**Hand-over after the visit: camera aircraft for a film crew**

The customer shoots commercials and documentaries and wants an octocopter that carries a full-frame DSLR on a stabilised mount. One person flies; a second aims the camera and sees its picture live.

**Camera, given:** 1.3 kg with zoom lens. Body 150 mm wide and 112 mm high, lens 112 mm long with its hood, lens axis 45 mm above the base, 1/4-20 tripod socket.

**What they need**
- 12 minutes in the air on one charge.
- Pan without end at 70 degrees/s. Tilt from 30 degrees up to 90 down, and roll 45 degrees each way, both at 115 degrees/s.
- In a level hover with the camera level, nothing of the aircraft in the picture at any heading, with a lens that sees 70 degrees across the frame.
- No visible shake from the rotors.
- The camera held safely at 3 g.
- If one rotor stops, it must still come down under control.
- Landing at 1 m/s on firm ground, from grass to studio floors, taken as 600 N on the airframe, also when the landing gear doesn't all touch at once.
- It travels ready to fly in a van: at most 1.65 m across the turning propellers and 700 mm high. Two people lift it, so at most 9 kg with camera and batteries.
- A broken arm or landing leg is changed on location with hand tools.
- Dry weather only.

**Business:** 300 a year, at a middle price: a working tool, where cost counts but doesn't rule.

**Our side:** we are a sheet-metal and machining shop with some plastics work. We can't work carbon fibre, so the frame has to do without it.

---

**1. Mass and load cases**

My budget by groups is 6.8 kg. Adding up every piece and screw gives an estimate of 7.9 kg, plus 0.3 kg of wire, so I size for 8.2 kg.

- Hover: 8.2 × 9.81 / 8 = 10.1 N a rotor. I ask for 20 N at full throttle.
- Camera at 3 g: 1.3 × 29.4 = 38 N, taken as 40 N.
- Landing: 600 N, or 200 N on each of three feet. If only two touch, each takes 300 N.

**2. Eight rotors in a flat star**

The alternative is four arms with a propeller above and below each. At the same height and span, the lower propellers would stand about 18 degrees above the lens axis. A lens that sees 70 degrees across sees 25 degrees up, so they would be in the picture. Raising the craft to clear them needs nearly 90 mm more leg, and a longer leg buckles sooner.

In the flat star the motors stand on a 550 mm radius, 421 mm apart. Propellers of 356 mm leave 65 mm between tips and span 1,456 mm. Hands alternate.

If one rotor stops, the other three of its hand give 13.4 N each. The hardest-worked rotors of the other hand need about 17 N, with the centre of mass 34 mm forward. That is inside 20 N.

**3. Drive and batteries**

Each propeller sits directly on an outrunner: 560 rpm/V, 400 W, 0.3 N m rated, 0.4 N m peak, 7,400 rpm at full thrust. Two four-cell 8 Ah packs in parallel hold 16 × 14.8 = 237 Wh. An estimated 970 W for 12 minutes takes 194 Wh, or 82%.

**4. Tubes, plates and one clamp**

Without carbon, the frame is 25 mm tube of 7075 with a 0.5 mm wall. Full thrust at the hub's outer clamp gives 20 N × 426 mm / 231 mm³ = 37 MPa, against a yield of about 500.

Bonded or riveted joints would be lighter, but a broken arm couldn't be changed on location. Split clamps between pairs of plates let a tube slide out. One clamp serves every joint of these tubes: 73 a craft is 21,900 a year, which pays for a mould. Where a lever would turn a tube in its clamps, a 3 mm spring pin goes through tube and plates. The motor mounts, yoke arms, cross tube and the tee plates on the rear leg boom rely on friction, and a ring of thin braces ties the mounts together.

**5. Legs that turn with the camera**

Fixed legs would cross the picture during an endless pan. Folding legs add drives and something else to fail. So the three legs belong to the pan stage. The front feet then always stand 70 degrees to the side of the lens axis, against a half-field of 35.

The price is that the craft lands through its pan joint. The feet stand 334 mm from the axis, so 300 N on one foot gives 100 N m.

- Two 6805 bearings 60 mm apart carry 100 / 0.06 = 1.67 kN each, against a static rating of at least 2.6 kN.
- The hollow 7075 shaft has its highest bending stress at its 24/22 mm waist between the pan plates, where it sees 85 N m / 400 mm³ = 213 MPa.
- The shaft stands in both pan plates, 32.7 mm apart, which take about 3.05 kN each as a pair of side forces.

No wire crosses this joint. The gimbal carries its own two packs, stabiliser board and operator's receiver.

**6. Rubber between rotors and camera**

The gimbal hangs from the hub on four rubber mounts at 102 mm radius. Four ribs between two spoked plates carry landing loads from the pan housing to them. Each mount is captive: its washer is 20 mm wide over a 10 mm hole, so the gimbal still hangs if a rubber tears.

**7. Servos and belts**

Direct-drive gimbal motors would be smoother, but three large enough, with their controllers, don't suit a middle price. I use standard servos of 1.8 N m stall and 460 degrees/s with toothed belts. The rated torque is a third of stall, through gearing that passes 90%.

| Axis | Needed | Ratio | Rated | Speed at the needed torque |
|---|---|---|---|---|
| Pan | 3 kg at 200 mm, to speed in 0.25 s: 0.6 N m | 4.64 | 2.5 N m | 91 degrees/s |
| Roll | 2 kg, 20 mm off balance at 3 g: 1.2 N m | 2.86 | 1.5 N m | 119 degrees/s |
| Tilt | 1.6 kg with the cradle, 20 mm off balance at 3 g: 0.9 N m | 2.86 | 1.5 N m | 130 degrees/s |

The servos' 460 degrees/s is an unloaded figure, so the pinions have 28 teeth. With 20, roll would make only 94 degrees/s under its load. With 28, roll asks 1.2 / (2.86 × 0.9) = 0.47 N m of its servo, 26% of stall. If speed falls evenly with torque, that leaves 460 × 0.74 / 2.86 = 119 degrees/s. The price is that 1.4 times as much of the play in the servo gears reaches the camera.

Roll and tilt use the same bearing housing, with two 6801 bearings 42.8 mm apart. Yoke, cradle and camera hang 141 mm ahead of the front roll bearing. If a landing gives them 12 g, it carries 234 N × 183.8 / 42.8 = 1.0 kN, against a static rating of 1.04.

**8. Making it, 300 a year**

- *Laser-cut 7075:* 1.52 mm for frame and leg plates, 1.9 mm where a belt or the camera bends them. Leg plates get two slight bends. No tooling, and windows cost little.
- *Routed phenolic laminate, 1.9 mm:* pack trays, dome deck, lower motor plates, radio and sensor plates.
- *Sawn tube:* drilled in jigs where it takes a pin or a lead.
- *Turned aluminium:* posts, shafts, housings. The flanges of the housings and the pan shaft are milled down to ears.
- *Milled pulleys:* tooth grooves drilled.
- *Moulded PA6-GF30:* the clamp, with its bore along the mould's opening and slides for the screw holes.
- *Routed beech:* propellers, varnished, then balanced.
- *Vacuum-formed PETG:* the dome, with 4 degrees of draft.
- *Turned acetal:* feet.
- *Bought:* motors, speed controllers, servos, belts, bearings, potentiometers, radios, flight electronics, packs, rubber mounts, screws.

**9. Wiring**

A heavy-copper board between the hub plates feeds eight speed controllers. Motor phases run inside the booms to plugs on the controllers. The flight rail has no fuse, since one would stop every rotor at once; each gimbal pack has its own. Leads cross roll and tilt in loose loops near the axes.

**10. Assembly and service**

1. Lower hub plate with its rubbers, booms with clamps, upper plate, distribution board.
2. Motor mounts, set upright on a flat jig table, then braces.
3. Board stack, dome, pack trays, pilot's receiver.
4. Separately: pan stage, legs, down tube, roll pivot, yoke, cradle.
5. Isolated deck and pan pulley onto the pan shaft, held by collar and circlip; then the gimbal up under the hub.
6. Camera, propellers, packs.

With dome and deck off, the distribution board lifts out through the upper plate while the booms stay clamped.

**11. Check against the brief**

- **Camera fit:** met; 1/4-20 screw in a fore-and-aft slot, and 181 mm between the hanger strips for the 150 mm body.
- **12 minutes:** to be tested. Motor mass is the least certain figure.
- **Gimbal ranges and speeds:** ranges met by design in flight. Pan speed is met by calculation, 91 degrees/s against 70. Roll's 119 and tilt's 130 against 115 hold only at 7.4 V: at 6.6 V, where the stabiliser stops, they fall to about 102 and 112. That needs faster servos or a higher stop voltage, then a test under load. When landed, roll is kept within 20 degrees so that the cradle clears the ground.
- **Clean picture:** met. The motor mounts come closest, 30 degrees above the lens axis against 25.
- **Live picture, two operators:** met on the aircraft; separate receivers and a video transmitter.
- **Rotor shake:** to be tested, as is play in the servo gears.
- **Camera at 3 g:** tube and bearing hold by calculation; the down tube sees 58 N × 159 mm / 231 mm³ = 40 MPa against about 500, and the front roll bearing 0.25 kN against 1.04. Grip isn't shown: sideways, 58 N × 190 mm = 11 N m turns the tee plates on the rear leg boom. Their two clamps must be calculated, or a pin added.
- **One rotor stopped:** enough thrust by calculation at 14.8 V. At 13.2 V, where the craft lands by itself, 20 N shrinks to about 20 × (13.2 / 14.8)² = 16 N, short of 17; it must land sooner or get stronger drives. Control to be tested.
- **Level landing at 1 m/s:** to be tested. The roll bearing has no reserve; after a harder landing, feel it for notches. The 12 g is assumed: if the yoke measures more, a larger bearing goes in.
- **Landing on two feet:** met by estimate on a slippery floor. With 1.21 mm plates a leg would buckle at about 300 N there, which is the load, and a folding leg can tip the craft over with its propellers turning. The buckling load rises at least in step with the thickness, so the 1.52 mm plates hold at least 300 × 1.52 / 1.21 = 377 N. As the 300 N is itself an estimate, a leg is pressed to the full load on a greased plate before release. The leg booms see 300 N × 256 mm / 231 mm³ = 332 MPa, against about 500. On ground with more grip it is to be tested: a side force at the foot, 339 mm below the boom, also twists the booms, which may slip in their clamps and stretch their pin holes. I work out that twist first, and sleeve the tubes at the pins if they can't take it. The pan bearings may dent before the legs give way, so they too are felt for notches after a harder landing.
- **Size:** met; 1,456 mm across against 1,650, 606 mm high against 700.
- **Mass:** 8.2 kg by calculation against 9, met if a motor weighs 138 g. Motors of 280 g would bring it to 9.3 kg and miss, so I weigh one first.
- **Repair on location:** arms and legs come off with hand tools, since screws, clamps and pins hold them. Setting a new arm's motor upright without the jig table is to be tested.
- **Dry weather:** met; the bearings have shields, not seals.
- **No carbon:** met.
- **Middle price:** not costed; parts and labour have to be priced before release.

design.py (build123d, millimetres) builds the pieces and their assembly, and ends with product, the parts list, where each made piece names the folder of its shop programs. Its other words: bodies: what moves as one, the first standing still; joins: how the copies of a body hold; joints: a tree, each at 0 in the pose drawn; couples: gears, screws, belts and cables; cables: drawn only; order: each copy with the way it comes from, and how far; show: about six seconds of the product at work; yearly: how many are made in a year; spec: the ratings, loads, sizes and flows of such a product; drives: what moves each axis; tools: tool points with their payload; balances: it walks, flies, swims or balances. Part 1 of 4:

FILE: design.py
"""Filming octocopter: eight braced booms on a plate hub, and a three-axis belt gimbal that carries its own three legs."""

import math
from collections import defaultdict

from build123d import *


# ---------------------------------------------------------------- the kit: tubes, clamps, plates, posts
TUBE_D = 25
TUBE_WALL = 0.5
SHEET = 1.52
PLATE = 1.9
HALF = 15.5  # from a tube's axis to a plate, and to a clamp screw
FACE, SHEET_FACE = HALF + PLATE, HALF + SHEET
CLAMP_W, CLAMP_BOSS_D = 8, 6.6
CLAMP_RING, CLAMP_WEB, CLAMP_FOOT, CLAMP_SLIT, CLAMP_FILLET = 1.6, 1.2, (4, 1.5), 1.2, 0.5
M3 = 3.4  # clearance hole
POST_D, POST_L, POST_THREAD = 6, 2 * HALF, 10
LEAD_IN = 0.3
PILOT_PLAY, REAMED_PLAY = 0.14, 0.04  # of a spigot in a routed or laser-cut hole, and in a reamed one
PIN_D, PIN_BORE, PIN_L = 3, 1.8, 35  # ISO 8752, through a tube and both its plates where a lever would turn it in its clamps

# ---------------------------------------------------------------- airframe
HUB_Z, MOTOR_R = 456, 550
BOOM_ANGLES = [22.5 + 45 * k for k in range(8)]
BOOM_START, BOOM_L = 75, 500
HUB_CLAMPS = (80, 124)
HUB_R, HUB_LOBE, HUB_NOTCH_R = 131, 22, 116
HUB_OPENING, HUB_TAB_W = 138, 10  # the distribution board lifts out through the opening
POWER_POST_R, DECK_POST_R, ISOLATOR_R = 58, 76, 102
MOUNT_CLAMP, MOUNT_POST = 21, 23
BRACE_D, BRACE_WALL = 5, 0.4
EYE_D, EYE_T, EYE_NOSE, EYE_NECK, EYE_END, EYE_SOCKET, EYE_BORE = 7, 3, 4, 8, 20, 9, 5.1
BRACE_SPAN = 2 * (MOTOR_R * math.sin(math.pi / 8) - MOUNT_POST * math.cos(math.pi / 8))
BRACE_INSET = EYE_END - EYE_SOCKET + 0.5
BRACE_L = round(BRACE_SPAN - 2 * BRACE_INSET)
LIGHT_START, LIGHT_L, LIGHT_W, LIGHT_H = 344, 180, 12, 5
LIGHT_HOLE_R, LIGHT_HOLE_D, LEAD_DROP = 334, 7, 7
MOTOR_PLUG, MOTOR_PLUG_R = (22, 10.5, 5.2), 57  # on the speed controller, under the hub's opening

# ---------------------------------------------------------------- rotors; heights from the motor's mounting face
MOTOR_D, MOTOR_FOOT_D, MOTOR_TOP_D, MOTOR_PCD = 46, 39, 32, 25
BASE_H, CAN_FROM, CAN_TO, MOTOR_H = 17.5, 18, 49.5, 61
VENT_Z, MOTOR_TAIL_R = 8.5, 17
STACK_FROM, STACK_TO, STACK_D, SLOTS, POLES = 25, 35, 40, 12, 14  # a 4010 stator, as 400 W takes
CAN_WALL, BACK_IRON, MAGNET, END_TURNS, FAN_FROM = 0.5, 1.2, (1.5, 6.5), 2, 40
MOTOR_SHAFT_D, MOTOR_TUBE_D, MOTOR_BEARING, MOTOR_BEARINGS_Z = 5, 14, (11, 5), (3, 33)
SPIGOT_D, ADAPTER_PCD, ADAPTER_POCKET_D = 9, 17, 6
ADAPTER_FLANGE, ADAPTER_SEAT_D, ADAPTER_H, ADAPTER_GRIP, ADAPTER_RECESS = 3, 25, 8, 3.5, 4.5
STUD_D, STUD_L, STUD_THREAD = 6, 20, 9
PROP_HUB_H, PROP_PITCH, PROP_BORE, PROP_EDGE = 12, 120, 6.1, 0.8
PROP_R = 178
BLADE = [  # at even steps from the hub to the tip: width, thickness, share of the hub's square section
    (26, 13, 1), (22, 11.5, 0.8), (20, 7.5, 0.3), (23, 5.2, 0.05), (27, 4.3, 0), (29.5, 3.8, 0), (30, 3.5, 0), (29, 3.2, 0),
    (27.5, 3, 0), (25.5, 2.7, 0), (23, 2.5, 0), (20.5, 2.2, 0), (17.5, 2, 0), (14, 1.8, 0), (8, 1.5, 0),
]
WASHER_D, WASHER_BORE, WASHER_H = 16, 6.2, 2
NUT_D, NUT_H, NUT_BARREL, NUT_COLLAR, NUT_TIP_D, NUT_FLATS, NUT_THREAD = 13, 16, 6, 3.5, 2.5, 11, 7.5
PROP_ANGLES = [60, 10, 40, 15, 10, 5, 10, 35]

# ---------------------------------------------------------------- dome, boards and supply
DECK_Z, DECK_D = SHEET_FACE + POST_L, 188
DOME_D, DOME_H, DOME_WALL, DOME_DRAFT, DOME_ROOT, DOME_SCREW_R = 168, 100, 0.9, 4, 2, 90
DOME_SKIRT, DOME_PLAY = PLATE, 1
BOARD = 1.6
STACK_PITCH, STACK_BOARD, DAMPER_H, STACK_POST_H = 45, 54, 15, 20  # M3 on a 45 mm square
SHIELD_D, SHIELD_T, GPS_BOX = 80, 0.61, (36, 50, 23)
POWER_BOARD_D, POWER_POST_H = 134, 10
ESC_START, ESC_L, ESC_W, ESC_T, ESC_SINK_L = 28, 36, 20, 2.5, 16
ESC_POWER_PINS, ESC_BUS_PINS = [(33, 5), (33, -5)], [(56, 1.5), (56, -1.5)]
PACK_PADS, PACK_PAD_HOLE = {"+": (3.3, -9), "-": (3.3, 9)}, 4.6  # for 8 AWG; one pair each side of the nose
LIGHT_SOCKET, BUS_SOCKET = (59.5, 14.2), (0, 20)
PACK, PACK_R, PACK_ANGLES = (45, 165, 44), 175, (225, 315)
TRAY_CLAMP_R, TRAY_L, PAD_T = 190, 188, 6
STRAP_W, STRAP_T = 20, 2
PACK_PLUG, PACK_PLUG_R, PACK_LEAD_D = (52, 24, 12), 92, 6
RADIO_R, RADIO_BOX, AERIAL_AT, AERIAL_L = 210, (48, 30, 18), (31, 20), 178

# ---------------------------------------------------------------- gimbal
PAN_POSE, TILT_POSE = -13.5, 15
ISOLATOR_D, ISOLATOR_WAIST, ISOLATOR_NECK, ISOLATOR_FREE, ISOLATOR_TUBE = 20, 15, 10, 15, (6, 3.2, 30)
ISOLATOR_H = (ISOLATOR_TUBE[2] - SHEET) / 2  # the tube's length squeezes a rubber on each side of the lower hub plate
ISOLATED_D, ISOLATED_RIM, ISOLATED_SPOKE, ISOLATED_HUB_R = 236, 3.5, 11, 30
RIB_T, RIB_STILE, RIB_STRUT, RIB_ROOT_R = 6.35, 7, 3.2, 24
PAN_Z, AXIS_Z = 339, 149
LEG_ANGLES = (90, 210, 330)
PAN_CLAMPS, LEG_BOOM_START, LEG_BOOM_L = (42, 78), 32, 184
LEG_R, LEG_LEAN, FOOT_D, FOOT_EDGE, FOOT_END_D = 205, 21.5, 22, 1, 19
LEG_L = (PAN_Z - FOOT_D / 2) / math.cos(math.radians(LEG_LEAN))
LEG_CLAMPS, LEG_TOP_W, LEG_TIP_W, LEG_SPACER_AT, LEG_SPACER_D = (-21, 4), 45, 12, 232, 7
LEG_T = SHEET
LEG_GAP, LEG_BENDS, LEG_BEND_R = 9, (-28, -260), 5
ANKLE_AT = 292  # a spacer, against a side knock at the foot
KNEE_AT, STRUT_THREAD = 148, 6  # a second strut, which keeps the plates from buckling in a landing
LEG_SLOPE = math.degrees(math.atan2(HALF - LEG_GAP / 2, LEG_BENDS[0] - LEG_BENDS[1]))
LEG_PACK, LEG_TAPE = (32, 105, 11), (25, 60, 2.5)
OUTER_PACK_AT, OUTER_STRAPS = 124, {"Upper": 84, "Lower": 144}  # behind the left leg
INNER_PACK_AT, INNER_STRAPS = 90, {"Top": 66, "Middle": 120}  # between the plates of the right leg
LEG_PLUG, LEG_PLUG_AT = (8, 26, 16), (20, 3)
VIDEO_BOX, VIDEO_AT, VIDEO_AERIAL_L = (24, 26, 8), 145, 110
FOAM_T, FOAM_HOLE_D, STRAP_RIDGE = 2, 7, 2  # foam tape and strap clear the heads of the upper strut's screws
OUTER_PACK_H = FOAM_T + LEG_TAPE[2] + LEG_PACK[2]
TILT_Y, YOKE_Y, YOKE_X = -62, 78, 125
YOKE_SHIFT = -7  # the beam stands left in its middle clamps, which balances the tilt drive about the roll axis
SHOULDER, FLANGE_T, FLANGE_D, FLANGE_PCD, PILOT_H = 4, 4, 30, 22, 1.5
DOWN_Y = YOKE_Y + 2 * FACE + SHOULDER + FLANGE_T
HANGER_X = YOKE_X - FACE - SHOULDER - FLANGE_T - CLAMP_W / 2
TEE_BOOM_CLAMP, TEE_DOWN_CLAMPS = 22, (-24, -51)
DOWN_TUBE_FROM, DOWN_TUBE_L, ROLL_CLAMPS = 24, 152, (30, 88)
YOKE_CLAMP, YOKE_BEAM_L, CORNER_BEAM_CLAMPS, CORNER_ARM_CLAMP = 24, 210, (-24, -48), 15.5
YOKE_ARM_FROM, YOKE_ARM_L, TILT_CLAMPS = 22, 138, (27, 50)
PAN_PIN, LEG_PIN, TEE_PIN, ROLL_PIN, YOKE_PIN, CORNER_PIN = 50, sum(LEG_CLAMPS) / 2, sum(TEE_DOWN_CLAMPS) / 2, 38, 17.5, sum(CORNER_BEAM_CLAMPS) / 2
STRIP_W, STRIP_PITCH, STRIP_HOLES = 10, 2 * HALF / 3, 13  # the row of holes sets the camera's height on the tilt axis
CROSS_DROP, CROSS_TUBE_L, TRAY_CLAMP_X = 7 * STRIP_PITCH, 200, 26
BLOCK_BAR, BLOCK_WEB = 7, 22
CAMERA_TRAY, CAMERA_TRAY_Y, CAMERA_SLOT, CORK_T = (74, 86), 22, (22, 50), 4
CAMERA_AT, LENS_Z, LENS_D, HOOD_D = (2, 30), 45, 78, 88  # the tripod socket on the tray; the lens axis over the base
BAYONET = [(0, -5), (29, -5), (29, -3), (27, -3), (27, 0)]  # the lugs behind a 54 mm throat, drawn as one ring
MOUNT_Y = -34
CAMERA_THREAD, CAMERA_SCREW_L = 6.35, 11  # 1/4-20 UNC
VIDEO_PLUG, VIDEO_PLUG_DROP = (11, 44), 95
OPERATOR_BOX, GYRO_BOX, GYRO_AT = (44, 19, 12), (20, 24, 8), (-22, 46)
STABILISER, STABILISER_HOLES, STABILISER_AT, STABILISER_POST_H = (62, 40), (54, 32), -44, 6
SOCKETS = {"left pack": (-17.2, 14.5), "right pack": (-5.6, 14.5), "pan": (5.9, 14.5), "radio": (17.2, 14.5), "roll": (-17, -14.5), "tilt": (-5.6, -14.5),
           "roll angle": (5.8, -14.5), "tilt angle": (17.2, -14.5), "gyro": (26, 0), "video": (-26, 0)}

# ---------------------------------------------------------------- the pivot that roll and tilt share, and the belt stages of all three axes
BEARING_ID, BEARING_OD, BEARING_W = 12, 21, 5  # 6801
BEARING_PRESS = 0.012  # M6 in a housing or carrier, and half as much (k5) on the stub shaft; lips, spacers and nuts carry the thrust
SHAFT_D, SLEEVE_D, SLEEVE_BORE, SLEEVE_EDGE, SLEEVE_MOUTH = 11.98, 14.5, 12.2, 0.2, 0.3
HOUSING_NOSES = (3, 10)  # beyond the plates, toward the shaft's flange and toward the pulley: the wide span bears the overhung camera in a landing
HOUSING_FROM, HOUSING_TO, DRIVE_SHOULDER = -FACE - HOUSING_NOSES[0], FACE + HOUSING_NOSES[1], SHOULDER - HOUSING_NOSES[0]
SPACER_L = HOUSING_TO - HOUSING_FROM - 2 * BEARING_W
CARRIER_D, CARRIER_PILOT_D, CARRIER_H, CARRIER_LIP_D, CARRIER_PCD = 37, 24, 6, 18.5, 31
END_FLOAT = 0.1  # the spacer is longer than the housing between its lips, so the shaft nut never loads the balls
HOUSING_SHOULDER, HOUSING_WAIST, HOUSING_WEB, HOUSING_BORE = (28, 1.5), 17.5, 1.4, 15  # the bore keeps the spacer in the way of the shaft's nose
THREAD_D, THREAD_L, RELIEF = 10, 13.5, (8.4, 2)  # M10 x 1
KEY, KEY_L, KEY_DEPTH, KEYWAY_TO = 4, 8, 2.5, 7.8  # DIN 6885, for a 12 mm shaft
BELT_PITCH, PITCH_LINE, BELT_W, BELT_BACK, GROOVE_D, GROOVE_DEPTH, TOOTH_EDGE = 3, 0.38, 6, 1.2, 2, 1.25, 0.3  # HTD 3M
PAN_TEETH, DRIVE_TEETH, PINION_TEETH, PAN_BELT, DRIVE_BELT = 130, 80, 28, 456, 327
PULLEY_Z, PULLEY_W, PULLEY_FLANGE, PULLEY_RIM, SPOKE_W, SPOKES = 12, 9, 1, 2.5, 2, 6
PINION_Z, PINION_W, BELT_Z = 11.5, 8.5, 13.2
SERVO_CASE, SERVO_HOLES, SERVO_OFFSET, SERVO_DEPTH, SERVO_EAR = (40, 20), (48, 10), 10, 27, 2.5
TAKE_UP = 1.5  # of a belt's centre distance, each way
NUT_BAR = (7, 17, 4)
SPLINE, SPLINE_L = (25, 5.9, 5.4), 4.5  # teeth, tip, root
POT_D, POT_H, POT_PILOT_D, POT_EARS, POT_EAR_T, POT_SHAFT_D, POT_SHAFT_L, POT_POST_X = 22, 13, 12, 15.5, 1.5, 6, 12, 47
SENSOR_POST_L = 37
PULLEY_SLEEVE_L = PULLEY_Z - HOUSING_NOSES[1]
JOURNAL_L = FACE - HOUSING_FROM + PULLEY_Z + PULLEY_W - 1
KEY_Z = FACE - HOUSING_FROM + PULLEY_Z + PULLEY_W - 0.1 - KEY_L / 2  # up to the nut, which shuts the key in
POT_SOCKET, POT_SOCKET_D, POT_SLIT = 10, 5.8, 1  # the split, knurled 6 mm shaft springs shut by 0.2 in its socket
STUB_L, STUB_D = FACE + 12.5, 10
SHAFT_BORE_D, SHAFT_BORE_TO = 8, 45  # from the flange

# ---------------------------------------------------------------- the pan pivot, through which the craft lands on its legs
PAN_BEARING_ID, PAN_BEARING_OD, PAN_BEARING_W = 25, 37, 7  # 6805
PAN_SPAN = 60  # between the bearings' centres
PAN_SHAFT_D, PAN_SHAFT_WAIST, PAN_SHAFT_BORE = 24.98, 24, 22  # the inner rings slide on
PAN_LAND, PAN_RAMP = 20, 2  # the shaft keeps its full size that far above its neck, where a landing bends it most
PAN_LIP_D, PAN_LIP_H = 17, 2.5  # keeps the shaft's foot round in the lower plate
PAN_NECK_D, PAN_NECK_H, PAN_SHAFT_PCD = 28, 3, 35
PAN_HOUSING_D, PAN_HOUSING_WAIST, PAN_HOUSING_BORE, PAN_BAND = 40, 37, 35, 2
EAR_D, EAR_ROOT, EAR_RIM = 7, 7, 1  # of the pan shaft's flange, and of each housing's
PAN_WEB, PAN_SPOKE_W, PULLEY_SPACER = 2, 3.5, (6, 3.2, 10)
COLLAR_BORE, COLLAR_L = 25.4, 2
CIRCLIP_T, CIRCLIP_BACK, CIRCLIP_TIP, CIRCLIP_LUG, CIRCLIP_HOLE_D, CIRCLIP_GAP = 1.2, 3, 1.6, 4.4, 2, 3  # DIN 471, for a 25 mm shaft
CIRCLIP_GROOVE_D, CIRCLIP_GROOVE_W, CIRCLIP_EDGE = 23.9, 1.3, 2.5
ISOLATED_Z = HUB_Z - 2 * SHEET_FACE - ISOLATOR_H
PAN_HOUSING_Z, PAN_HOUSING_L = FACE + PAN_NECK_H, PAN_SPAN + PAN_BEARING_W  # its foot, above the leg booms
PAN_PULLEY_SEAT, PAN_DECK_SEAT = PULLEY_Z + PULLEY_W - PAN_NECK_H, ISOLATED_Z - SHEET_FACE - PAN_Z - PAN_HOUSING_Z  # above that foot
PAN_FLANGE_Z = PAN_PULLEY_SEAT + PULLEY_SPACER[2]
CIRCLIP_Z = PAN_HOUSING_Z + PAN_HOUSING_L + COLLAR_L + END_FLOAT

FLOOR = (Align.CENTER, Align.CENTER, Align.MIN)
ROOF = (Align.CENTER, Align.CENTER, Align.MAX)
CUT = Mode.SUBTRACT


# ================================================================ geometry
def polar(r, degrees):
    return r * math.cos(math.radians(degrees)), r * math.sin(math.radians(degrees))


def ring(r, count, start=0):
    return [polar(r, start + 360 * k / count) for k in range(count)]


def turned(point, degrees):
    (c, s), (x, y) = polar(1, degrees), point
    return x * c - y * s, x * s + y * c


def both_sides(points):
    """A closed outline from its half above the x axis."""
    return points + [(x, -y) for x, y in reversed(points) if y]


def rounded(corners, radius):
    """A polygon with round corners."""
    twice_area = sum(a[0] * b[1] - b[0] * a[1] for a, b in zip(corners, corners[1:] + corners[:1]))
    with BuildSketch() as sketch:
        Polygon(*(corners if twice_area > 0 else corners[::-1]), align=None)
        fillet(sketch.vertices(), radius)
    return sketch.sketch


def sector(inner, outer, count, spoke, radius):
    """One window of a wheel with that many spokes, centred on +x."""
    with BuildSketch() as sketch:
        Circle(outer)
        Circle(inner, mode=CUT)
        apex = spoke / 2 / math.sin(math.pi / count)
        x, y = polar(3 * outer, 180 / count)
        Polygon((apex, 0), (apex + x, -y), (apex + x, y), align=None, mode=Mode.INTERSECT)
        fillet(sketch.vertices(), radius)
    return sketch.sketch


def eared(pilot_d, screws):
    """A flange: a narrow rim round a pilot, with an ear for each screw."""
    with BuildSketch() as sketch:
        Circle(pilot_d / 2 + EAR_RIM)
        with Locations(*screws):
            Circle(EAR_D / 2)
        roots = [v for v in sketch.vertices() if math.hypot(v.X, v.Y) < pilot_d / 2 + EAR_RIM + 0.01 and any(math.dist((v.X, v.Y), at) < EAR_D for at in screws)]
        fillet(roots, EAR_ROOT)
    return sketch.sketch


def lathe(points):
    """The half section (radius, z) of a round piece."""
    with BuildSketch(Plane.XZ) as sketch:
        Polygon(*points, align=None)
    return sketch.sketch


def holes(spots, d=M3):
    with Locations(*spots):
        Circle(d / 2, mode=CUT)


def clamp_screws(clamps):
    """Screw centres of clamps given as (x, y, direction of the tube)."""
    return [(x + dx, y + dy) for x, y, angle in clamps for dx, dy in (polar(HALF, angle + 90), polar(HALF, angle - 90))]


def servo_screws(seat):
    return [(seat * Pos(x * SERVO_HOLES[0] / 2 - SERVO_OFFSET, y * SERVO_HOLES[1] / 2)).position for x in (-1, 1) for y in (-1, 1)]


def carrier_seat():
    Circle(CARRIER_PILOT_D / 2, mode=CUT)
    holes(CARRIER_SCREWS)


def window(corners, radius=3):
    add(rounded(corners, radius), mode=CUT)


def servo_slide(seat):
    """How far a servo must go sideways, each way, to give the take-up along the line of centres."""
    sideways = (seat * Pos(0, 1)).position - seat.position
    return round(TAKE_UP / abs(sideways.dot(seat.position.normalized())), 1)


def servo_seat(seat):
    """The window for a servo, and the slot under each ear along which it slides to tension its belt."""
    travel = 2 * servo_slide(seat)
    with Locations(seat * Pos(-SERVO_OFFSET, 0)):
        RectangleRounded(SERVO_CASE[0] + 0.6, SERVO_CASE[1] + travel + 0.6, 2, mode=CUT)
        with GridLocations(SERVO_HOLES[0], 0, 2, 1):
            SlotCenterToCenter(SERVO_HOLES[1] + travel, M3, rotation=90, mode=CUT)


def pot_seat():
    Circle(POT_PILOT_D / 2, mode=CUT)
    holes(POT_SCREWS)


def pitch_radius(teeth):
    return teeth * BELT_PITCH / (2 * math.pi)


def tip_radius(teeth):
    return pitch_radius(teeth) - PITCH_LINE


def centres(teeth, belt):
    """The distance from pulley to pinion at which a belt of that length is taut."""
    big, small = pitch_radius(teeth), pitch_radius(PINION_TEETH)
    b = belt - math.pi * (big + small)
    c = (b + math.sqrt(b * b - 8 * (big - small) ** 2)) / 4
    lean = math.asin((big - small) / c)
    return (b - 2 * lean * (big - small)) / (2 * math.cos(lean))


def spline_outline():
    teeth, tip, root = SPLINE
    return [polar((root if k % 2 else tip) / 2, 180 * k / teeth) for k in range(2 * teeth)]


def leg_point(along, across=0):
    """A point of a leg plate: down its leaning axis from the boom, and outward of that axis."""
    return turned((across, -along), LEG_LEAN)


def leg_width(along):
    return LEG_TOP_W + (LEG_TIP_W - LEG_TOP_W) * along / LEG_L


def leg_half_gap(y):
    return HALF - (LEG_BENDS[0] - y) * math.tan(math.radians(LEG_SLOPE))


# Clamps (x, y, direction of the tube) and screw patterns, each in the plane of its pair of plates
HUB_GRIPS = [(*polar(r, a), a) for a in BOOM_ANGLES for r in HUB_CLAMPS]
MOUNT_GRIPS = [(x, 0, 0) for x in (-MOUNT_CLAMP, MOUNT_CLAMP)]
TRAY_GRIPS = [(polar(TRAY_CLAMP_R, a)[0] - PACK_R, polar(TRAY_CLAMP_R, a)[1], a) for a in (-22.5, 22.5)]
RADIO_GRIPS = [(0, 0, 0)]
PAN_GRIPS = [(*polar(r, a), a) for a in LEG_ANGLES for r in PAN_CLAMPS]
LEG_GRIPS = [(x, 0, 0) for x in LEG_CLAMPS]
TEE_BOOM_GRIPS, TEE_DOWN_GRIPS = [(x, 0, 0) for x in (-TEE_BOOM_CLAMP, TEE_BOOM_CLAMP)], [(0, y, 90) for y in TEE_DOWN_CLAMPS]
ROLL_GRIPS = [(0, y, 90) for y in ROLL_CLAMPS]
YOKE_GRIPS = [(x, 0, 0) for x in (-YOKE_CLAMP, YOKE_CLAMP)]
CORNER_BEAM_GRIPS, CORNER_ARM_GRIPS = [(x, 0, 0) for x in CORNER_BEAM_CLAMPS], [(0, y, 90) for y in (-CORNER_ARM_CLAMP, CORNER_ARM_CLAMP)]
TILT_GRIPS = [(x, 0, 0) for x in TILT_CLAMPS]
HANGER_GRIPS = [(0, -CROSS_DROP, 0)]
CAMERA_GRIPS = [(x, 0, 0) for x in (-TRAY_CLAMP_X, TRAY_CLAMP_X)]
MOUNT_POSTS = [(0, MOUNT_POST), (0, -MOUNT_POST)]
MOTOR_SCREWS, ADAPTER_SCREWS, ADAPTER_POCKETS = ring(MOTOR_PCD / 2, 4, 45), ring(ADAPTER_PCD / 2, 3), ring(ADAPTER_PCD / 2, 3, 60)
CARRIER_SCREWS, FLANGE_SCREWS = ring(CARRIER_PCD / 2, 3, 60), ring(FLANGE_PCD / 2, 4, 45)
POT_SCREWS, POT_POSTS = [(0, POT_EARS), (0, -POT_EARS)], [(POT_POST_X, 0), (-POT_POST_X, 0)]
ISOLATORS, RIB_ROOTS, PAN_PINS = ring(ISOLATOR_R, 4), ring(RIB_ROOT_R, 4), [polar(PAN_PIN, a) for a in LEG_ANGLES]
PAN_SHAFT_SCREWS = [polar(PAN_SHAFT_PCD / 2, a) for a in LEG_ANGLES]
POWER_POSTS, DECK_POSTS, DOME_SCREWS = ring(POWER_POST_R, 4), ring(DECK_POST_R, 4), ring(DOME_SCREW_R, 4)
STACK_POSTS = ring(STACK_PITCH / math.sqrt(2), 4, 45)
STABILISER_POSTS = [(x * STABILISER_HOLES[0] / 2, STABILISER_AT + y * STABILISER_HOLES[1] / 2) for x in (-1, 1) for y in (-1, 1)]
LEG_SCREWS, STRUT_SCREWS = [leg_point(LEG_L), leg_point(ANKLE_AT)], [leg_point(KNEE_AT), leg_point(LEG_SPACER_AT)]
PAN_CENTRES, DRIVE_CENTRES = centres(PAN_TEETH, PAN_BELT), centres(DRIVE_TEETH, DRIVE_BELT)
PAN_SERVO = Pos(0, -PAN_CENTRES)
ROLL_SERVO = Pos(*polar(DRIVE_CENTRES, 54)) * Rot(0, 0, -90)
TILT_SERVO = Pos(*polar(DRIVE_CENTRES, 25)) * Rot(0, 0, 180)

# Pin holes of a tube: how far along it, and the way through it
ALONG_Y, ALONG_Z = (0, 1, 0), (0, 0, 1)
LEG_BOOM_PINS = [(PAN_PIN - LEG_BOOM_START, ALONG_Z), (LEG_R + LEG_PIN - LEG_BOOM_START, ALONG_Y)]
DOWN_TUBE_PINS = [(ROLL_PIN - DOWN_TUBE_FROM, ALONG_Z), (PAN_Z + TEE_PIN - AXIS_Z - DOWN_TUBE_FROM, ALONG_Y)]
YOKE_BEAM_PINS = [(YOKE_BEAM_L / 2 - YOKE_SHIFT - YOKE_PIN, ALONG_Y), *[(YOKE_BEAM_L / 2 + side * (YOKE_X + CORNER_PIN), ALONG_Z) for side in (-1, 1)]]


# ================================================================ the kit
def tube(length, d=TUBE_D, wall=TUBE_WALL, pins=()):
    with BuildPart() as part:
        with BuildSketch(Plane.YZ):
            Circle(d / 2)
            Circle(d / 2 - wall, mode=CUT)
        extrude(amount=length)
        for x, through in pins:
            with Locations(Plane((x, 0, 0), x_dir=(1, 0, 0), z_dir=through)):
                Cylinder(PIN_D / 2, d + 2, mode=CUT)
    return part.part


def make_boom():
    with BuildPart() as part:
        add(tube(BOOM_L))
        with Locations((LIGHT_HOLE_R - BOOM_START, 0, 0)):
            Cylinder(LIGHT_HOLE_D / 2, TUBE_D, align=FLOOR, mode=CUT)
    return part.part


def make_brace():
    return tube(BRACE_L, BRACE_D, BRACE_WALL)


def make_leg_boom():
    return tube(LEG_BOOM_L, pins=LEG_BOOM_PINS)


def make_down_tube():
    return tube(DOWN_TUBE_L, pins=DOWN_TUBE_PINS)


def make_yoke_beam():
    return tube(YOKE_BEAM_L, pins=YOKE_BEAM_PINS)


def make_yoke_arm():
    return tube(YOKE_ARM_L)


def make_cross_tube():
    return tube(CROSS_TUBE_L)


def clamp_outside():
    """The clamp before its screw holes; the tube lies along x."""
    bore, rim, w, web = TUBE_D / 2, TUBE_D / 2 + CLAMP_RING, CLAMP_W / 2, CLAMP_WEB / 2
    with BuildPart() as part:
        with BuildSketch(Plane.XZ) as beam:
            Rectangle(CLAMP_WEB, 2 * HALF)
            with GridLocations(0, 2 * HALF - CLAMP_FOOT[1], 1, 2):
                Rectangle(*CLAMP_FOOT)
            fillet(beam.vertices().filter_by_position(Axis.X, -CLAMP_WEB, CLAMP_WEB), CLAMP_FILLET)
        extrude(amount=HALF, both=True)
        with BuildSketch() as bosses:
            Rectangle(CLAMP_WEB, 2 * HALF)
            with Locations(*clamp_screws([(0, 0, 0)])):
                Circle(CLAMP_BOSS_D / 2)
            fillet(bosses.vertices().filter_by_position(Axis.X, -CLAMP_WEB, CLAMP_WEB), CLAMP_FILLET)
        extrude(amount=HALF, both=True)
        with BuildSketch() as band:
            Polygon((-w, 0), (w, 0), (w, rim - 0.1), (web, rim), (web, rim + 1), (-web, rim + 1), (-web, rim), (-w, rim - 0.1), align=None)
            fillet(band.vertices().filter_by_position(Axis.Y, rim - 0.01, rim + 0.01), CLAMP_FILLET)
        revolve(axis=Axis.X)
        with BuildSketch():
            Polygon((-w, 0), (w, 0), (w, bore + LEAD_IN), (w - 1, bore), (1 - w, bore), (-w, bore + LEAD_IN), align=None)
        revolve(axis=Axis.X, mode=CUT)
        with BuildSketch(Plane.YZ):
            with Locations((-HALF - M3 / 2 + 0.5, 0)):
                Rectangle(3 * HALF, CLAMP_SLIT, align=(Align.MIN, Align.CENTER))
        extrude(amount=CLAMP_W, both=True, taper=-1, mode=CUT)
    return part.part


def make_tube_clamp():
    """Two jaws, moulded as one with a strap outside one screw; both screws cross the slit and squeeze the tube."""
    with BuildPart() as part:
        add(clamp_outside())
        with Locations(*clamp_screws([(0, 0, 0)])):
            for end in (0, 180):
                Cone(M3 / 2 - 0.1, M3 / 2 + 0.05, HALF, rotation=(end, 0, 0), align=FLOOR, mode=CUT)
    return part.part


def post(length):
    r, c = POST_D / 2, LEAD_IN
    with BuildPart() as part:
        revolve(lathe([(0, 0), (r - c, 0), (r, c), (r, length - c), (r - c, length), (0, length)]))
        with Locations((0, 0, POST_THREAD / 2 + 1), (0, 0, length - POST_THREAD / 2 - 1)):
            Cylinder(1.25, POST_THREAD + 2, mode=CUT)
        with Locations((0, 0, POST_THREAD / 2), (0, 0, length - POST_THREAD / 2)):
            Cylinder(1.5, POST_THREAD, mode=CUT)
    return part.part


def make_post():
    return post(POST_L)


def make_sensor_post():
    return post(SENSOR_POST_L)


def sleeve(d, bore, length, edge=LEAD_IN, mouth=0):
    r, b = d / 2, bore / 2
    inside = [(b + mouth, length), (b, length - mouth), (b, mouth), (b + mouth, 0)] if mouth else [(b, length), (b, 0)]
    with BuildPart() as part:
        revolve(lathe([(r - edge, 0), (r, edge), (r, length - edge), (r - edge, length), *inside]))
    return part.part


# ================================================================ airframe
def hub_outline(gaps, first_gap):
    """A lobe with a window for each boom, and a window in that many of the gaps between them."""
    with BuildSketch() as sketch:
        add(rounded([turned(p, a) for a in BOOM_ANGLES for p in ((HUB_R, -HUB_LOBE), (HUB_R, HUB_LOBE), polar(HUB_NOTCH_R, 22.5))], 6))
        Circle(HUB_OPENING / 2, mode=CUT)
        with PolarLocations(0, 8, BOOM_ANGLES[0]):
            window(both_sides([(HUB_CLAMPS[1] - 4, HALF - 3), (HUB_CLAMPS[0] + 3, HALF - 3)]), 5)
        with PolarLocations(0, gaps, first_gap):
            window(both_sides([(HUB_NOTCH_R - 5, 0), (HUB_CLAMPS[1], 30), (HUB_CLAMPS[0] + 2, 12.5)]), 4)
        holes(clamp_screws(HUB_GRIPS))
    return sketch.sketch


def make_upper_hub_plate():
    with BuildPart() as part:
        with BuildSketch():
            add(hub_outline(8, 0))
            holes(DECK_POSTS)
        extrude(amount=SHEET)
    return part.part


def make_lower_hub_plate():
    """Every other gap is left whole as the seat of an isolator; four tabs carry the distribution board."""
    with BuildPart() as part:
        with BuildSketch() as sketch:
            add(hub_outline(4, 45))
            with PolarLocations((POWER_POST_R + HUB_OPENING / 2) / 2, 4):
                SlotCenterToCenter(HUB_OPENING / 2 - POWER_POST_R, HUB_TAB_W)
            fillet([v for v in sketch.vertices() if abs(math.hypot(v.X, v.Y) - HUB_OPENING / 2) < 0.01 and min(abs(v.X), abs(v.Y)) > 1], 3)
            holes(POWER_POSTS)
            holes(ISOLATORS, ISOLATOR_NECK)
        extrude(amount=SHEET)
    return part.part


def mount_outline():
    end = MOUNT_CLAMP + 5
    return rounded(both_sides([(end, HALF + 4.5), (12, HALF + 4.5), (0, MOUNT_POST + 7), (-12, HALF + 4.5), (-end, HALF + 4.5)]), 4.5)


def make_motor_plate():
    with BuildPart() as part:
        with BuildSketch():
            add(mount_outline())
            window([turned(p, a) for a in (0, 90, 180, 270) for p in ((MOUNT_CLAMP - 3, -6), (MOUNT_CLAMP - 3, 6), (4.5, 4.5))], 3)
            holes(clamp_screws(MOUNT_GRIPS) + MOUNT_POSTS + MOTOR_SCREWS)
        extrude(amount=SHEET)
    return part.part


def make_brace_plate():
    with BuildPart() as part:
        with BuildSketch():
            add(mount_outline())
            RectangleRounded(32, 28, 8, mode=CUT)
            holes(clamp_screws(MOUNT_GRIPS) + MOUNT_POSTS)
        extrude(amount=PLATE)
    return part.part


def eye_profile():
    r = EYE_D / 2
    return [(r - 1.2, -EYE_NOSE), (r, 1.2 - EYE_NOSE), (r, EYE_END - LEAD_IN), (r - LEAD_IN, EYE_END)]


def make_brace_eye():
    """Along z from the screw hole; the brace is bonded into the far end."""
    with BuildPart() as part:
        revolve(lathe([(0, -EYE_NOSE), *eye_profile(), (0, EYE_END)]))
        with Locations((0, 0, EYE_END)):
            Cylinder(EYE_BORE / 2, EYE_SOCKET, align=ROOF, mode=CUT)
        with Locations((0, (EYE_T + EYE_D) / 2, EYE_NECK), (0, -(EYE_T + EYE_D) / 2, EYE_NECK)):
            Box(2 * EYE_D, EYE_D, 2 * EYE_NECK, align=ROOF, mode=CUT)
        Cylinder(M3 / 2, EYE_D, rotation=(90, 0, 0), mode=CUT)
    return part.part


def adapter_profile():
    """The recess for the motor's spigot, and the outside from the foot to the stud's end."""
    pilot, foot, seat, stud, top = SPIGOT_D / 2, MOTOR_TOP_D / 2, ADAPTER_SEAT_D / 2, STUD_D / 2, ADAPTER_H + STUD_L
    recess = [(pilot - 0.5, ADAPTER_RECESS), (pilot, ADAPTER_RECESS), (pilot, LEAD_IN), (pilot + LEAD_IN, 0)]
    return recess, [(foot, 0), (foot, ADAPTER_FLANGE - 0.5), (foot - 0.5, ADAPTER_FLANGE), (seat, ADAPTER_FLANGE), (seat, ADAPTER_H), (stud, ADAPTER_H), (stud, top - 0.7), (stud - 0.7, top)]


def make_propeller_adapter():
    recess, outside = adapter_profile()
    with BuildPart() as part:
        revolve(lathe([(0, recess[0][1]), *recess, *outside, (0, outside[-1][1])]))
        with Locations(*[(x, y, ADAPTER_H) for x, y in ADAPTER_SCREWS]):
            CounterBoreHole(M3 / 2, ADAPTER_POCKET_D / 2, ADAPTER_H - ADAPTER_GRIP)
        with Locations(*ADAPTER_POCKETS):
            Cylinder(ADAPTER_POCKET_D / 2, ADAPTER_H, align=FLOOR, mode=CUT)
    return part.part


def blade_section(x, width, thickness, square):
    """The blade at x: a flat-bottomed aerofoil set to the pitch, which fills out to the square hub."""
    slope = (1 - square) * min(PROP_PITCH / (2 * math.pi * max(abs(x), 1)), 0.38)
    lead = math.copysign(1, x)
    upper, lower = [], []
    for k in range(7):
        y = width * (k / 6 - 0.5)
        back = 0.5 - lead * y / width
        hump = (thickness - PROP_EDGE) * 6.75 * back * (1 - back) ** 2 if back < 1 / 3 else (thickness - PROP_EDGE) * (1 - ((back - 1 / 3) * 1.5) ** 2)
        middle = PROP_HUB_H / 2 + lead * y * slope
        under = middle - (1 - square) * thickness / 3 - square * thickness / 2
        lower.append((y, under))
        upper.append((y, under + (1 - square) * (PROP_EDGE + hump) + square * thickness))
    with BuildSketch(Plane.YZ.offset(x)) as sketch:
        with BuildLine():
            Spline(*lower)
            Line(lower[-1], upper[-1])
            Spline(*upper[::-1])
            Line(upper[0], lower[0])
        make_face()
    return sketch.sketch


def make_anticlockwise_propeller():
    """Balanced on a mandrel to 0.4 g mm, and its tips tracked within 1 mm, after its last coat."""
    last = len(BLADE) - 1
    with BuildPart() as part:
        loft([blade_section(PROP_R * k / last, *BLADE[abs(k)]) for k in range(-last, last + 1)])
        with Locations((0, 0, -2), (0, 0, PROP_HUB_H + 2)):
            Box(60, 60, 4, mode=CUT)
        Cylinder(PROP_BORE / 2, 2 * PROP_HUB_H + 2, mode=CUT)
    return part.part


def make_clockwise_propeller():
    return mirror(make_anticlockwise_propeller(), Plane.XZ)


def make_propeller_washer():
    return sleeve(WASHER_D, WASHER_BORE, WASHER_H)


def make_propeller_nut():
    r = NUT_D / 2
    with BuildPart() as part:
        with BuildSketch(Plane.XZ):
            with BuildLine():
                Polyline((NUT_TIP_D / 2, NUT_H), (0, NUT_H), (0, 0), (r, 0), (r, NUT_BARREL))
                TangentArc((r, NUT_BARREL), (NUT_TIP_D / 2, NUT_H), tangent=(0, 1))
            make_face()
        revolve(axis=Axis.Z)
        with Locations(((NUT_FLATS + NUT_D) / 2, 0, NUT_COLLAR), (-(NUT_FLATS + NUT_D) / 2, 0, NUT_COLLAR)):
            Box(NUT_D, NUT_D, NUT_H, align=FLOOR, mode=CUT)
        Cylinder(STUD_D / 2, NUT_THREAD, align=FLOOR, mode=CUT)
        Cylinder(2.5, NUT_THREAD + 3, align=FLOOR, mode=CUT)
    return part.part


def make_dome_deck():
    with BuildPart() as part:
        with BuildSketch():
            Circle(DECK_D / 2)
            Circle(20, mode=CUT)
            with PolarLocations(0, 4, 45):
                add(sector(37, DOME_D / 2 + 2, 4, 16, 6), mode=CUT)
            holes(DECK_POSTS + STACK_POSTS + DOME_SCREWS)
        extrude(amount=PLATE)
    return part.part


def dome_section(inset, skirt):
    """The solid under the dome's skin, that far inside it; the flange turns down round the deck."""
    r, centre, lean = DOME_D / 2 - inset, DOME_H - DOME_D / 2, math.tan(math.radians(DOME_DRAFT))
    x, z = polar(r, DOME_DRAFT)
    foot, rim = DOME_WALL - inset, DECK_D / 2 + DOME_PLAY + DOME_WALL - inset
    with BuildSketch(Plane.XZ) as sketch:
        with BuildLine():
            FilletPolyline((x, centre + z), (x + (centre + z - foot) * lean, foot), (DOME_SCREW_R, foot), radius=DOME_ROOT - DOME_WALL + inset)
            FilletPolyline((DOME_SCREW_R, foot), (rim, foot), (rim + (foot + skirt) * lean, -skirt), radius=DOME_PLAY + DOME_WALL - inset)
            Polyline((rim + (foot + skirt) * lean, -skirt), (0, -skirt), (0, centre + r))
            RadiusArc((0, centre + r), (x, centre + z), r)
        make_face()
    return sketch.sketch


def make_dome():
    with BuildPart() as part:
        revolve(dome_section(0, DOME_SKIRT))
        revolve(dome_section(DOME_WALL, DOME_SKIRT + 1), mode=CUT)
        with Locations(*DOME_SCREWS):
            Cylinder(M3 / 2, 4, mode=CUT)
    return part.part


def make_antenna_shield():
    """The ground plane of the satellite receiver's patch."""
    with BuildPart() as part:
        with BuildSketch():
            Circle(SHIELD_D / 2)
            holes(STACK_POSTS)
        extrude(amount=SHIELD_T)
    return part.part


def make_pack_tray():
    with BuildPart() as part:
        with BuildSketch():
            RectangleRounded(PACK[0], TRAY_L, 10)
            with GridLocations(0, 35, 1, 3):
                RectangleRounded(27, 29, 5, mode=CUT)
            holes(clamp_screws(TRAY_GRIPS))
        extrude(amount=PLATE)
    return part.part


def make_pack_pad():
    """Foam, which gives over the clamp screws and keeps them off the cells."""
    with BuildPart() as part:
        with BuildSketch():
            RectangleRounded(PACK[0], PACK[1], 5)
        extrude(amount=PAD_T)
    return part.part


def make_radio_plate():
    with BuildPart() as part:
        with BuildSketch():
            add(rounded(both_sides([(RADIO_BOX[0] - 8, 14), (12, 14), (6, HALF + 5), (-6, HALF + 5), (-12, 14), (-18, 14)]), 3))
            holes(clamp_screws(RADIO_GRIPS))
        extrude(amount=PLATE)
    return part.part


def make_distribution_board():
    with BuildPart() as part:
        with BuildSketch():
            Circle(POWER_BOARD_D / 2)
            holes(POWER_POSTS, 3.2)
            holes([(s * x, y) for x, y in PACK_PADS.values() for s in (-1, 1)], PACK_PAD_HOLE)
            holes([turned(p, a) for a in BOOM_ANGLES for p in ESC_POWER_PINS], 2.2)
            holes([turned(p, a) for a in BOOM_ANGLES for p in ESC_BUS_PINS], 1)
        extrude(amount=BOARD)
    return part.part


# ================================================================ gimbal plates
def make_isolated_plate():
    """Its spokes are the chords of four trusses, whose ribs stand between the two plates, round the pan housing."""
    with BuildPart() as part:
        with BuildSketch() as sketch:
            Circle(ISOLATED_D / 2)
            Circle(PAN_HOUSING_D / 2, mode=CUT)
            with PolarLocations(0, 4, 45):
                add(sector(ISOLATED_HUB_R, ISOLATED_D / 2 - ISOLATED_RIM, 4, ISOLATED_SPOKE, 4), mode=CUT)
            with Locations(*ISOLATORS):
                Circle(ISOLATOR_D / 2)
            fillet([v for v in sketch.vertices() if abs(min(abs(v.X), abs(v.Y)) - ISOLATED_SPOKE / 2) < 0.01 and any(abs(math.dist((v.X, v.Y), at) - ISOLATOR_D / 2) < 0.01 for at in ISOLATORS)], 1)
            holes(RIB_ROOTS + ISOLATORS)
        extrude(amount=SHEET)
    return part.part


def rib_outline():
    root, tip = RIB_ROOT_R, ISOLATOR_R
    with BuildSketch() as sketch:
        with Locations((root, 0), (tip, 0)):
            Rectangle(RIB_STILE, 2 * HALF)
        rise = HALF - RIB_STRUT - 1
        Polygon((root, -rise - RIB_STRUT / 2), (tip, rise - RIB_STRUT / 2), (tip, rise + RIB_STRUT / 2), (root, RIB_STRUT / 2 - rise), align=None)
        fillet([v for v in sketch.vertices() if abs(v.Y) < HALF - 0.1], 1.5)
    return sketch.sketch


def make_deck_rib():
    """A stile on the pan housing's flange, a stile under an isolator, and the strut that takes a landing from the one to the other."""
    with BuildPart() as part:
        extrude(rib_outline(), amount=RIB_T)
        with Locations(*[Pos(x, side * HALF, RIB_T / 2) * Rot(90 * side, 0, 0) for x in (RIB_ROOT_R, ISOLATOR_R) for side in (-1, 1)]):
            Cylinder(1.25, POST_THREAD + 2, align=FLOOR, mode=CUT)
            Cylinder(1.5, POST_THREAD, align=FLOOR, mode=CUT)
    return part.part


def make_isolator_washer():
    """Twice as wide as the hole in the hub plate, so the gimbal still hangs from it if its rubber fails."""
    return plain_ring(ISOLATOR_D, M3, SHEET)


def pan_outline(nose):
    """Three lobes for the leg booms, with a nose between the front two if it carries the servo."""
    tip, half = PAN_CLAMPS[1] + 5, HALF + 5
    lobes = [[turned(p, a) for p in ((PAN_CLAMPS[0] - 4, -half), (tip, -half), (tip, half), (PAN_CLAMPS[0] - 4, half))] for a in LEG_ANGLES]
    waists = [[polar(23, a + 60)] for a in LEG_ANGLES]
    if nose:
        front = -PAN_CENTRES - 18
        lobes[1].pop()
        lobes[2].pop(0)
        waists[1] = [(-SERVO_OFFSET - 32, -PAN_CENTRES + 14), (-SERVO_OFFSET - 32, front), (32 - SERVO_OFFSET, front), (32 - SERVO_OFFSET, -PAN_CENTRES + 14)]
    with BuildSketch() as sketch:
        add(rounded([p for lobe, waist in zip(lobes, waists) for p in lobe + waist], 5))
        with PolarLocations(0, 3, LEG_ANGLES[0]):
            window(both_sides([(PAN_CLAMPS[1] - 4, HALF - 3), (PAN_PIN + 5, HALF - 3)]), 5)
            window(both_sides([(PAN_PIN - 6, HALF - 5), (CARRIER_D / 2 + 4, 5)]), 4)
        holes(clamp_screws(PAN_GRIPS))
        holes(PAN_PINS, PIN_D)
    return sketch.sketch


def make_upper_pan_plate():
    with BuildPart() as part:
        with BuildSketch():
            add(pan_outline(nose=True))
            Circle(PAN_NECK_D / 2, mode=CUT)
            holes(PAN_SHAFT_SCREWS)
            servo_seat(PAN_SERVO)
            window([(0, -25), (-46, -52), (-22, -76), (8, -76), (45, -51)], 6)
        extrude(amount=PLATE)
    return part.part


def make_lower_pan_plate():
    with BuildPart() as part:
        with BuildSketch():
            add(pan_outline(nose=False))
            Circle(CARRIER_PILOT_D / 2, mode=CUT)
        extrude(amount=SHEET)
    return part.part


def leg_outline():
    head = [leg_point(24, -leg_width(24) / 2), (LEG_CLAMPS[0] - 6, -HALF - 7), (LEG_CLAMPS[0] - 10, HALF + 7), (2, HALF + 22), leg_point(0, LEG_TOP_W / 2)]
    with BuildSketch() as sketch:
        Polygon(*[*head, leg_point(LEG_L, LEG_TIP_W / 2), leg_point(LEG_L, -LEG_TIP_W / 2)][::-1], align=None)
        with Locations(leg_point(LEG_L)):
            Circle(FOOT_END_D / 2)
        fillet(sketch.vertices().filter_by_position(Axis.Y, -HALF - 8, 50), 3)
        holes(clamp_screws(LEG_GRIPS) + LEG_SCREWS + STRUT_SCREWS)
        holes([(LEG_PIN, 0)], PIN_D)
    return sketch.sketch

def make_left_leg_plate():
    """Two slight bends draw the plate in from the clamps to the foot."""
    half_angle = math.tan(math.radians(LEG_SLOPE / 2))
    inside = [(50, HALF), (LEG_BENDS[0], HALF), (LEG_BENDS[1], LEG_GAP / 2), (-PAN_Z - 10, LEG_GAP / 2)]
    outside = [(y - shift * LEG_T * half_angle, z + LEG_T) for (y, z), shift in zip(inside, (0, 1, 1, 0))]
    with BuildPart() as part:
        with BuildSketch(Plane.YZ) as edge:
            Polygon(*inside, *outside[::-1], align=None)
            for corner, radius in ((inside[1], LEG_BEND_R), (outside[1], LEG_BEND_R + LEG_T), (inside[2], LEG_BEND_R + LEG_T), (outside[2], LEG_BEND_R)):
                fillet(edge.vertices().sort_by_distance(corner)[0], radius)
        extrude(amount=200, both=True)
        extrude(leg_outline(), amount=2 * HALF, dir=(0, 0, 1), mode=Mode.INTERSECT)
    return part.part


def make_right_leg_plate():
    return mirror(make_left_leg_plate(), Plane.XY)


def make_leg_spacer():
    return sleeve(LEG_SPACER_D, M3, LEG_GAP)


def strut_ends(along):
    """The two faces of a strut that far down a leg; z points out through each plate."""
    half = leg_half_gap(leg_point(along)[1])
    return [Pos(0, 0, half) * Rot(LEG_SLOPE, 0, 0), Pos(0, 0, -half) * Rot(180 - LEG_SLOPE, 0, 0)]


def leg_strut(along):
    """Its ends are bevelled to the slant of the plates, and tapped square to them."""
    with BuildPart() as part:
        Cylinder(LEG_SPACER_D / 2, 2 * HALF)
        with Locations(*strut_ends(along)):
            Box(2 * LEG_SPACER_D, 2 * LEG_SPACER_D, HALF, align=FLOOR, mode=CUT)
            Cylinder(1.25, STRUT_THREAD + 2, align=ROOF, mode=CUT)
            Cylinder(1.5, STRUT_THREAD, align=ROOF, mode=CUT)
    return part.part


def make_upper_leg_strut():
    return leg_strut(KNEE_AT)


def make_lower_leg_strut():
    return leg_strut(LEG_SPACER_AT)


def make_foot():
    return sleeve(FOOT_D, M3, LEG_GAP, FOOT_EDGE)


def make_tee_plate():
    side, low, top = STABILISER_HOLES[0] / 2 + 5, STABILISER_AT - STABILISER_HOLES[1] / 2 - 5, HALF + 5
    half = [(TEE_BOOM_CLAMP + 5, top), (TEE_BOOM_CLAMP + 5, -HALF), (side, -HALF - 8), (side, TEE_PIN + 4), (HALF + 5, TEE_PIN), (HALF + 5, TEE_DOWN_CLAMPS[1]), (side, low + 9), (side, low),
            (HALF + 5, low), (HALF - 4, TEE_DOWN_CLAMPS[1] - 4)]
    with BuildPart() as part:
        with BuildSketch():
            add(rounded(half + [(-x, y) for x, y in half[::-1]], 3))
            RectangleRounded(2 * TEE_BOOM_CLAMP - 8, 2 * HALF - 4, 6, mode=CUT)
            with Locations((0, TEE_DOWN_CLAMPS[0] - 2)):
                RectangleRounded(2 * HALF - 10, 11, 4, mode=CUT)
            holes(clamp_screws(TEE_BOOM_GRIPS + TEE_DOWN_GRIPS) + STABILISER_POSTS)
            holes([(0, TEE_PIN)], PIN_D)
        extrude(amount=SHEET)
    return part.part


def roll_seats():
    """The windows along the down tube, and the holes for its clamps and its pin."""
    with Locations((0, ROLL_CLAMPS[0] - 4)):
        RectangleRounded(2 * HALF - 10, 12, 5, mode=CUT)
    window([(x * (HALF - 3), y) for x, y in ((1, ROLL_PIN + 5), (1, ROLL_CLAMPS[1] - 4), (-1, ROLL_CLAMPS[1] - 4), (-1, ROLL_PIN + 5))], 6)
    holes(clamp_screws(ROLL_GRIPS))
    holes([(0, ROLL_PIN)], PIN_D)


def make_roll_plate():
    side, top, end = HALF + 5, ROLL_CLAMPS[1] + 5, CARRIER_PILOT_D / 2 + 5
    with BuildPart() as part:
        with BuildSketch():
            add(rounded([(end, -7), (side, ROLL_CLAMPS[0]), (side, top), (-side, top), (-side, ROLL_CLAMPS[0]), (-end, -7), (-7, -end), (7, -end)], 5))
            Circle(CARRIER_PILOT_D / 2, mode=CUT)
            roll_seats()
        extrude(amount=SHEET)
    return part.part


def make_roll_servo_plate():
    side, wing, x, y = HALF + 5, POT_POST_X + 5, ROLL_SERVO.position.X, ROLL_SERVO.position.Y + SERVO_OFFSET
    with BuildPart() as part:
        with BuildSketch():
            add(rounded([(wing, -5), (x + 18, y - 32), (x + 18, y + 31), (side, y + 31), (-side, ROLL_CLAMPS[1] + 5), (-side, 14), (-wing, 5), (-wing, -5), (-11, -21), (11, -21)], 5))
            carrier_seat()
            servo_seat(ROLL_SERVO)
            roll_seats()
            window([(21, -9), (40, -2), (47, 8), (55, 40), (24, 40)], 4)
            holes([(-31, -1)], 14)
            holes(POT_POSTS)
        extrude(amount=PLATE)
    return part.part


def make_sensor_bridge():
    end = POT_POST_X + 6
    with BuildPart() as part:
        with BuildSketch():
            add(rounded(both_sides([(end, 5.5), (16, 9), (6, POT_EARS + 5.5), (-6, POT_EARS + 5.5), (-16, 9), (-end, 5.5)]), 4))
            pot_seat()
            holes(POT_POSTS)
        extrude(amount=PLATE)
    return part.part


def make_yoke_plate():
    with BuildPart() as part:
        with BuildSketch():
            RectangleRounded(2 * YOKE_CLAMP + 11, 2 * HALF + 10, 5)
            Circle(BEARING_ID / 2, mode=CUT)
            holes(clamp_screws(YOKE_GRIPS) + FLANGE_SCREWS)
            holes([(YOKE_PIN, 0)], PIN_D)
        extrude(amount=PLATE)
    return part.part


def make_corner_plate():
    inner, outer = CORNER_BEAM_CLAMPS[1] - 5, HALF + 5
    with BuildPart() as part:
        with BuildSketch():
            add(rounded(both_sides([(outer, HALF + 5), (inner, HALF + 5)]), 5))
            window(both_sides([(outer - 7, HALF - 4), (CORNER_PIN + 7, HALF - 4)]), 5)
            window(both_sides([(CORNER_PIN - 5, HALF - 5), (inner + 4, HALF - 5)]), 3)
            holes(clamp_screws(CORNER_BEAM_GRIPS + CORNER_ARM_GRIPS))
            holes([(CORNER_PIN, 0)], PIN_D)
        extrude(amount=SHEET)
    return part.part


def tilt_outline():
    with BuildSketch() as sketch:
        add(rounded(both_sides([(TILT_CLAMPS[1] + 5, HALF + 5), (-10, HALF + 5), (-21, 8)]), 5))
        window(both_sides([(TILT_CLAMPS[1] - 2, HALF - 4), (CARRIER_D / 2 + 2, HALF - 4)]), 5)
        holes(clamp_screws(TILT_GRIPS))
    return sketch.sketch


def make_tilt_plate():
    with BuildPart() as part:
        with BuildSketch():
            add(tilt_outline())
            carrier_seat()
        extrude(amount=SHEET)
    return part.part


def make_tilt_sensor_plate():
    with BuildPart() as part:
        with BuildSketch():
            add(tilt_outline())
            pot_seat()
        extrude(amount=PLATE)
    return part.part


def make_tilt_servo_plate():
    side, x, y = HALF + 5, TILT_SERVO.position.X + SERVO_OFFSET, TILT_SERVO.position.Y
    with BuildPart() as part:
        with BuildSketch():
            add(rounded([(-21, -8), (-10, -side), (TILT_CLAMPS[1] + 5, -side), (x + 31, y - 19), (x + 31, y + 19), (x - 31, y + 19), (TILT_CLAMPS[0] - 4, side + 2), (-10, side), (-21, 8)], 5))
            carrier_seat()
            servo_seat(TILT_SERVO)
            window(both_sides([(TILT_CLAMPS[1] - 4, HALF - 4), (CARRIER_D / 2 + 4, HALF - 4)]), 5)
            window([(TILT_CLAMPS[1] + 6, -9), (x + 6, y - 22), (TILT_CLAMPS[1] + 6, y - 22)], 3)
            holes(clamp_screws(TILT_GRIPS))
        extrude(amount=PLATE)
    return part.part


def make_hanger_strip():
    spots = [(0, HALF - k * STRIP_PITCH) for k in range(STRIP_HOLES)]
    with BuildPart() as part:
        with BuildSketch():
            with Locations((0, (spots[0][1] + spots[-1][1]) / 2)):
                SlotCenterToCenter(spots[0][1] - spots[-1][1], STRIP_W, rotation=90)
            holes(spots)
        extrude(amount=PLATE)
    return part.part


def block_outline():
    with BuildSketch() as sketch:
        Rectangle(2 * HALF, BLOCK_WEB)
        with GridLocations(2 * HALF, 0, 2, 1):
            Rectangle(BLOCK_BAR, 2 * HALF)
        fillet([v for v in sketch.vertices() if abs(v.Y) < HALF - 1], 3)
    return sketch.sketch


def make_hanger_block():
    """Bolted to a shaft's flange along z; the strips are bolted across its two bars along y."""
    with BuildPart() as part:
        with BuildSketch():
            add(block_outline())
            Circle(BEARING_ID / 2, mode=CUT)
            holes(FLANGE_SCREWS)
        extrude(amount=CLAMP_W)
        with Locations((HALF, 0, CLAMP_W / 2), (-HALF, 0, CLAMP_W / 2)):
            Cylinder(M3 / 2, 2 * HALF, rotation=(90, 0, 0), mode=CUT)
    return part.part


def camera_seat(inset):
    with Locations((0, CAMERA_TRAY_Y)):
        RectangleRounded(CAMERA_TRAY[0] - 2 * inset, CAMERA_TRAY[1] - 2 * inset, 6)
    with Locations((CAMERA_AT[0], sum(CAMERA_SLOT) / 2)):
        SlotCenterToCenter(CAMERA_SLOT[1] - CAMERA_SLOT[0], 6.6, rotation=90, mode=CUT)


def make_camera_tray():
    with BuildPart() as part:
        with BuildSketch():
            camera_seat(0)
            with Locations((0, -1.5)):
                RectangleRounded(2 * TRAY_CLAMP_X - 12, 25, 5, mode=CUT)
            with Locations((-GYRO_AT[0], GYRO_AT[1] - 3)):
                RectangleRounded(16, 30, 5, mode=CUT)
            holes(clamp_screws(CAMERA_GRIPS))
        extrude(amount=PLATE)
    return part.part


def make_cork_pad():
    with BuildPart() as part:
        with BuildSketch():
            camera_seat(1)
            with Locations((0, HALF - 0.5)):
                Rectangle(CAMERA_TRAY[0], CAMERA_TRAY[1], align=(Align.CENTER, Align.MAX), mode=CUT)
            with Locations((TRAY_CLAMP_X, HALF), (-TRAY_CLAMP_X, HALF)):
                Circle(4, mode=CUT)
        extrude(amount=CORK_T)
    return part.part


def make_stabiliser_board():
    with BuildPart() as part:
        with BuildSketch():
            RectangleRounded(*STABILISER, 3)
            with GridLocations(*STABILISER_HOLES, 2, 2):
                Circle(1.6, mode=CUT)
        extrude(amount=BOARD)
    return part.part


# ================================================================ pivots and belt stages
def carrier_profile(depth=BEARING_W):
    seat, lip, pilot, rim, c = (BEARING_OD - BEARING_PRESS) / 2, CARRIER_LIP_D / 2, (CARRIER_PILOT_D - PILOT_PLAY) / 2, CARRIER_D / 2, LEAD_IN
    outside = [(pilot - c, 0), (pilot, c), (pilot, PLATE), (rim, PLATE), (rim, CARRIER_H)]
    return outside, [(seat + c, 0), (seat, c), (seat, depth), (lip, depth), (lip, CARRIER_H)]


def make_bearing_carrier():
    """The one bearing of the yoke's left arm."""
    outside, inside = carrier_profile()
    with BuildPart() as part:
        revolve(lathe(outside + inside[::-1]))
        with Locations(*CARRIER_SCREWS):
            Cylinder(1.5, CARRIER_H, align=FLOOR, mode=CUT)
    return part.part
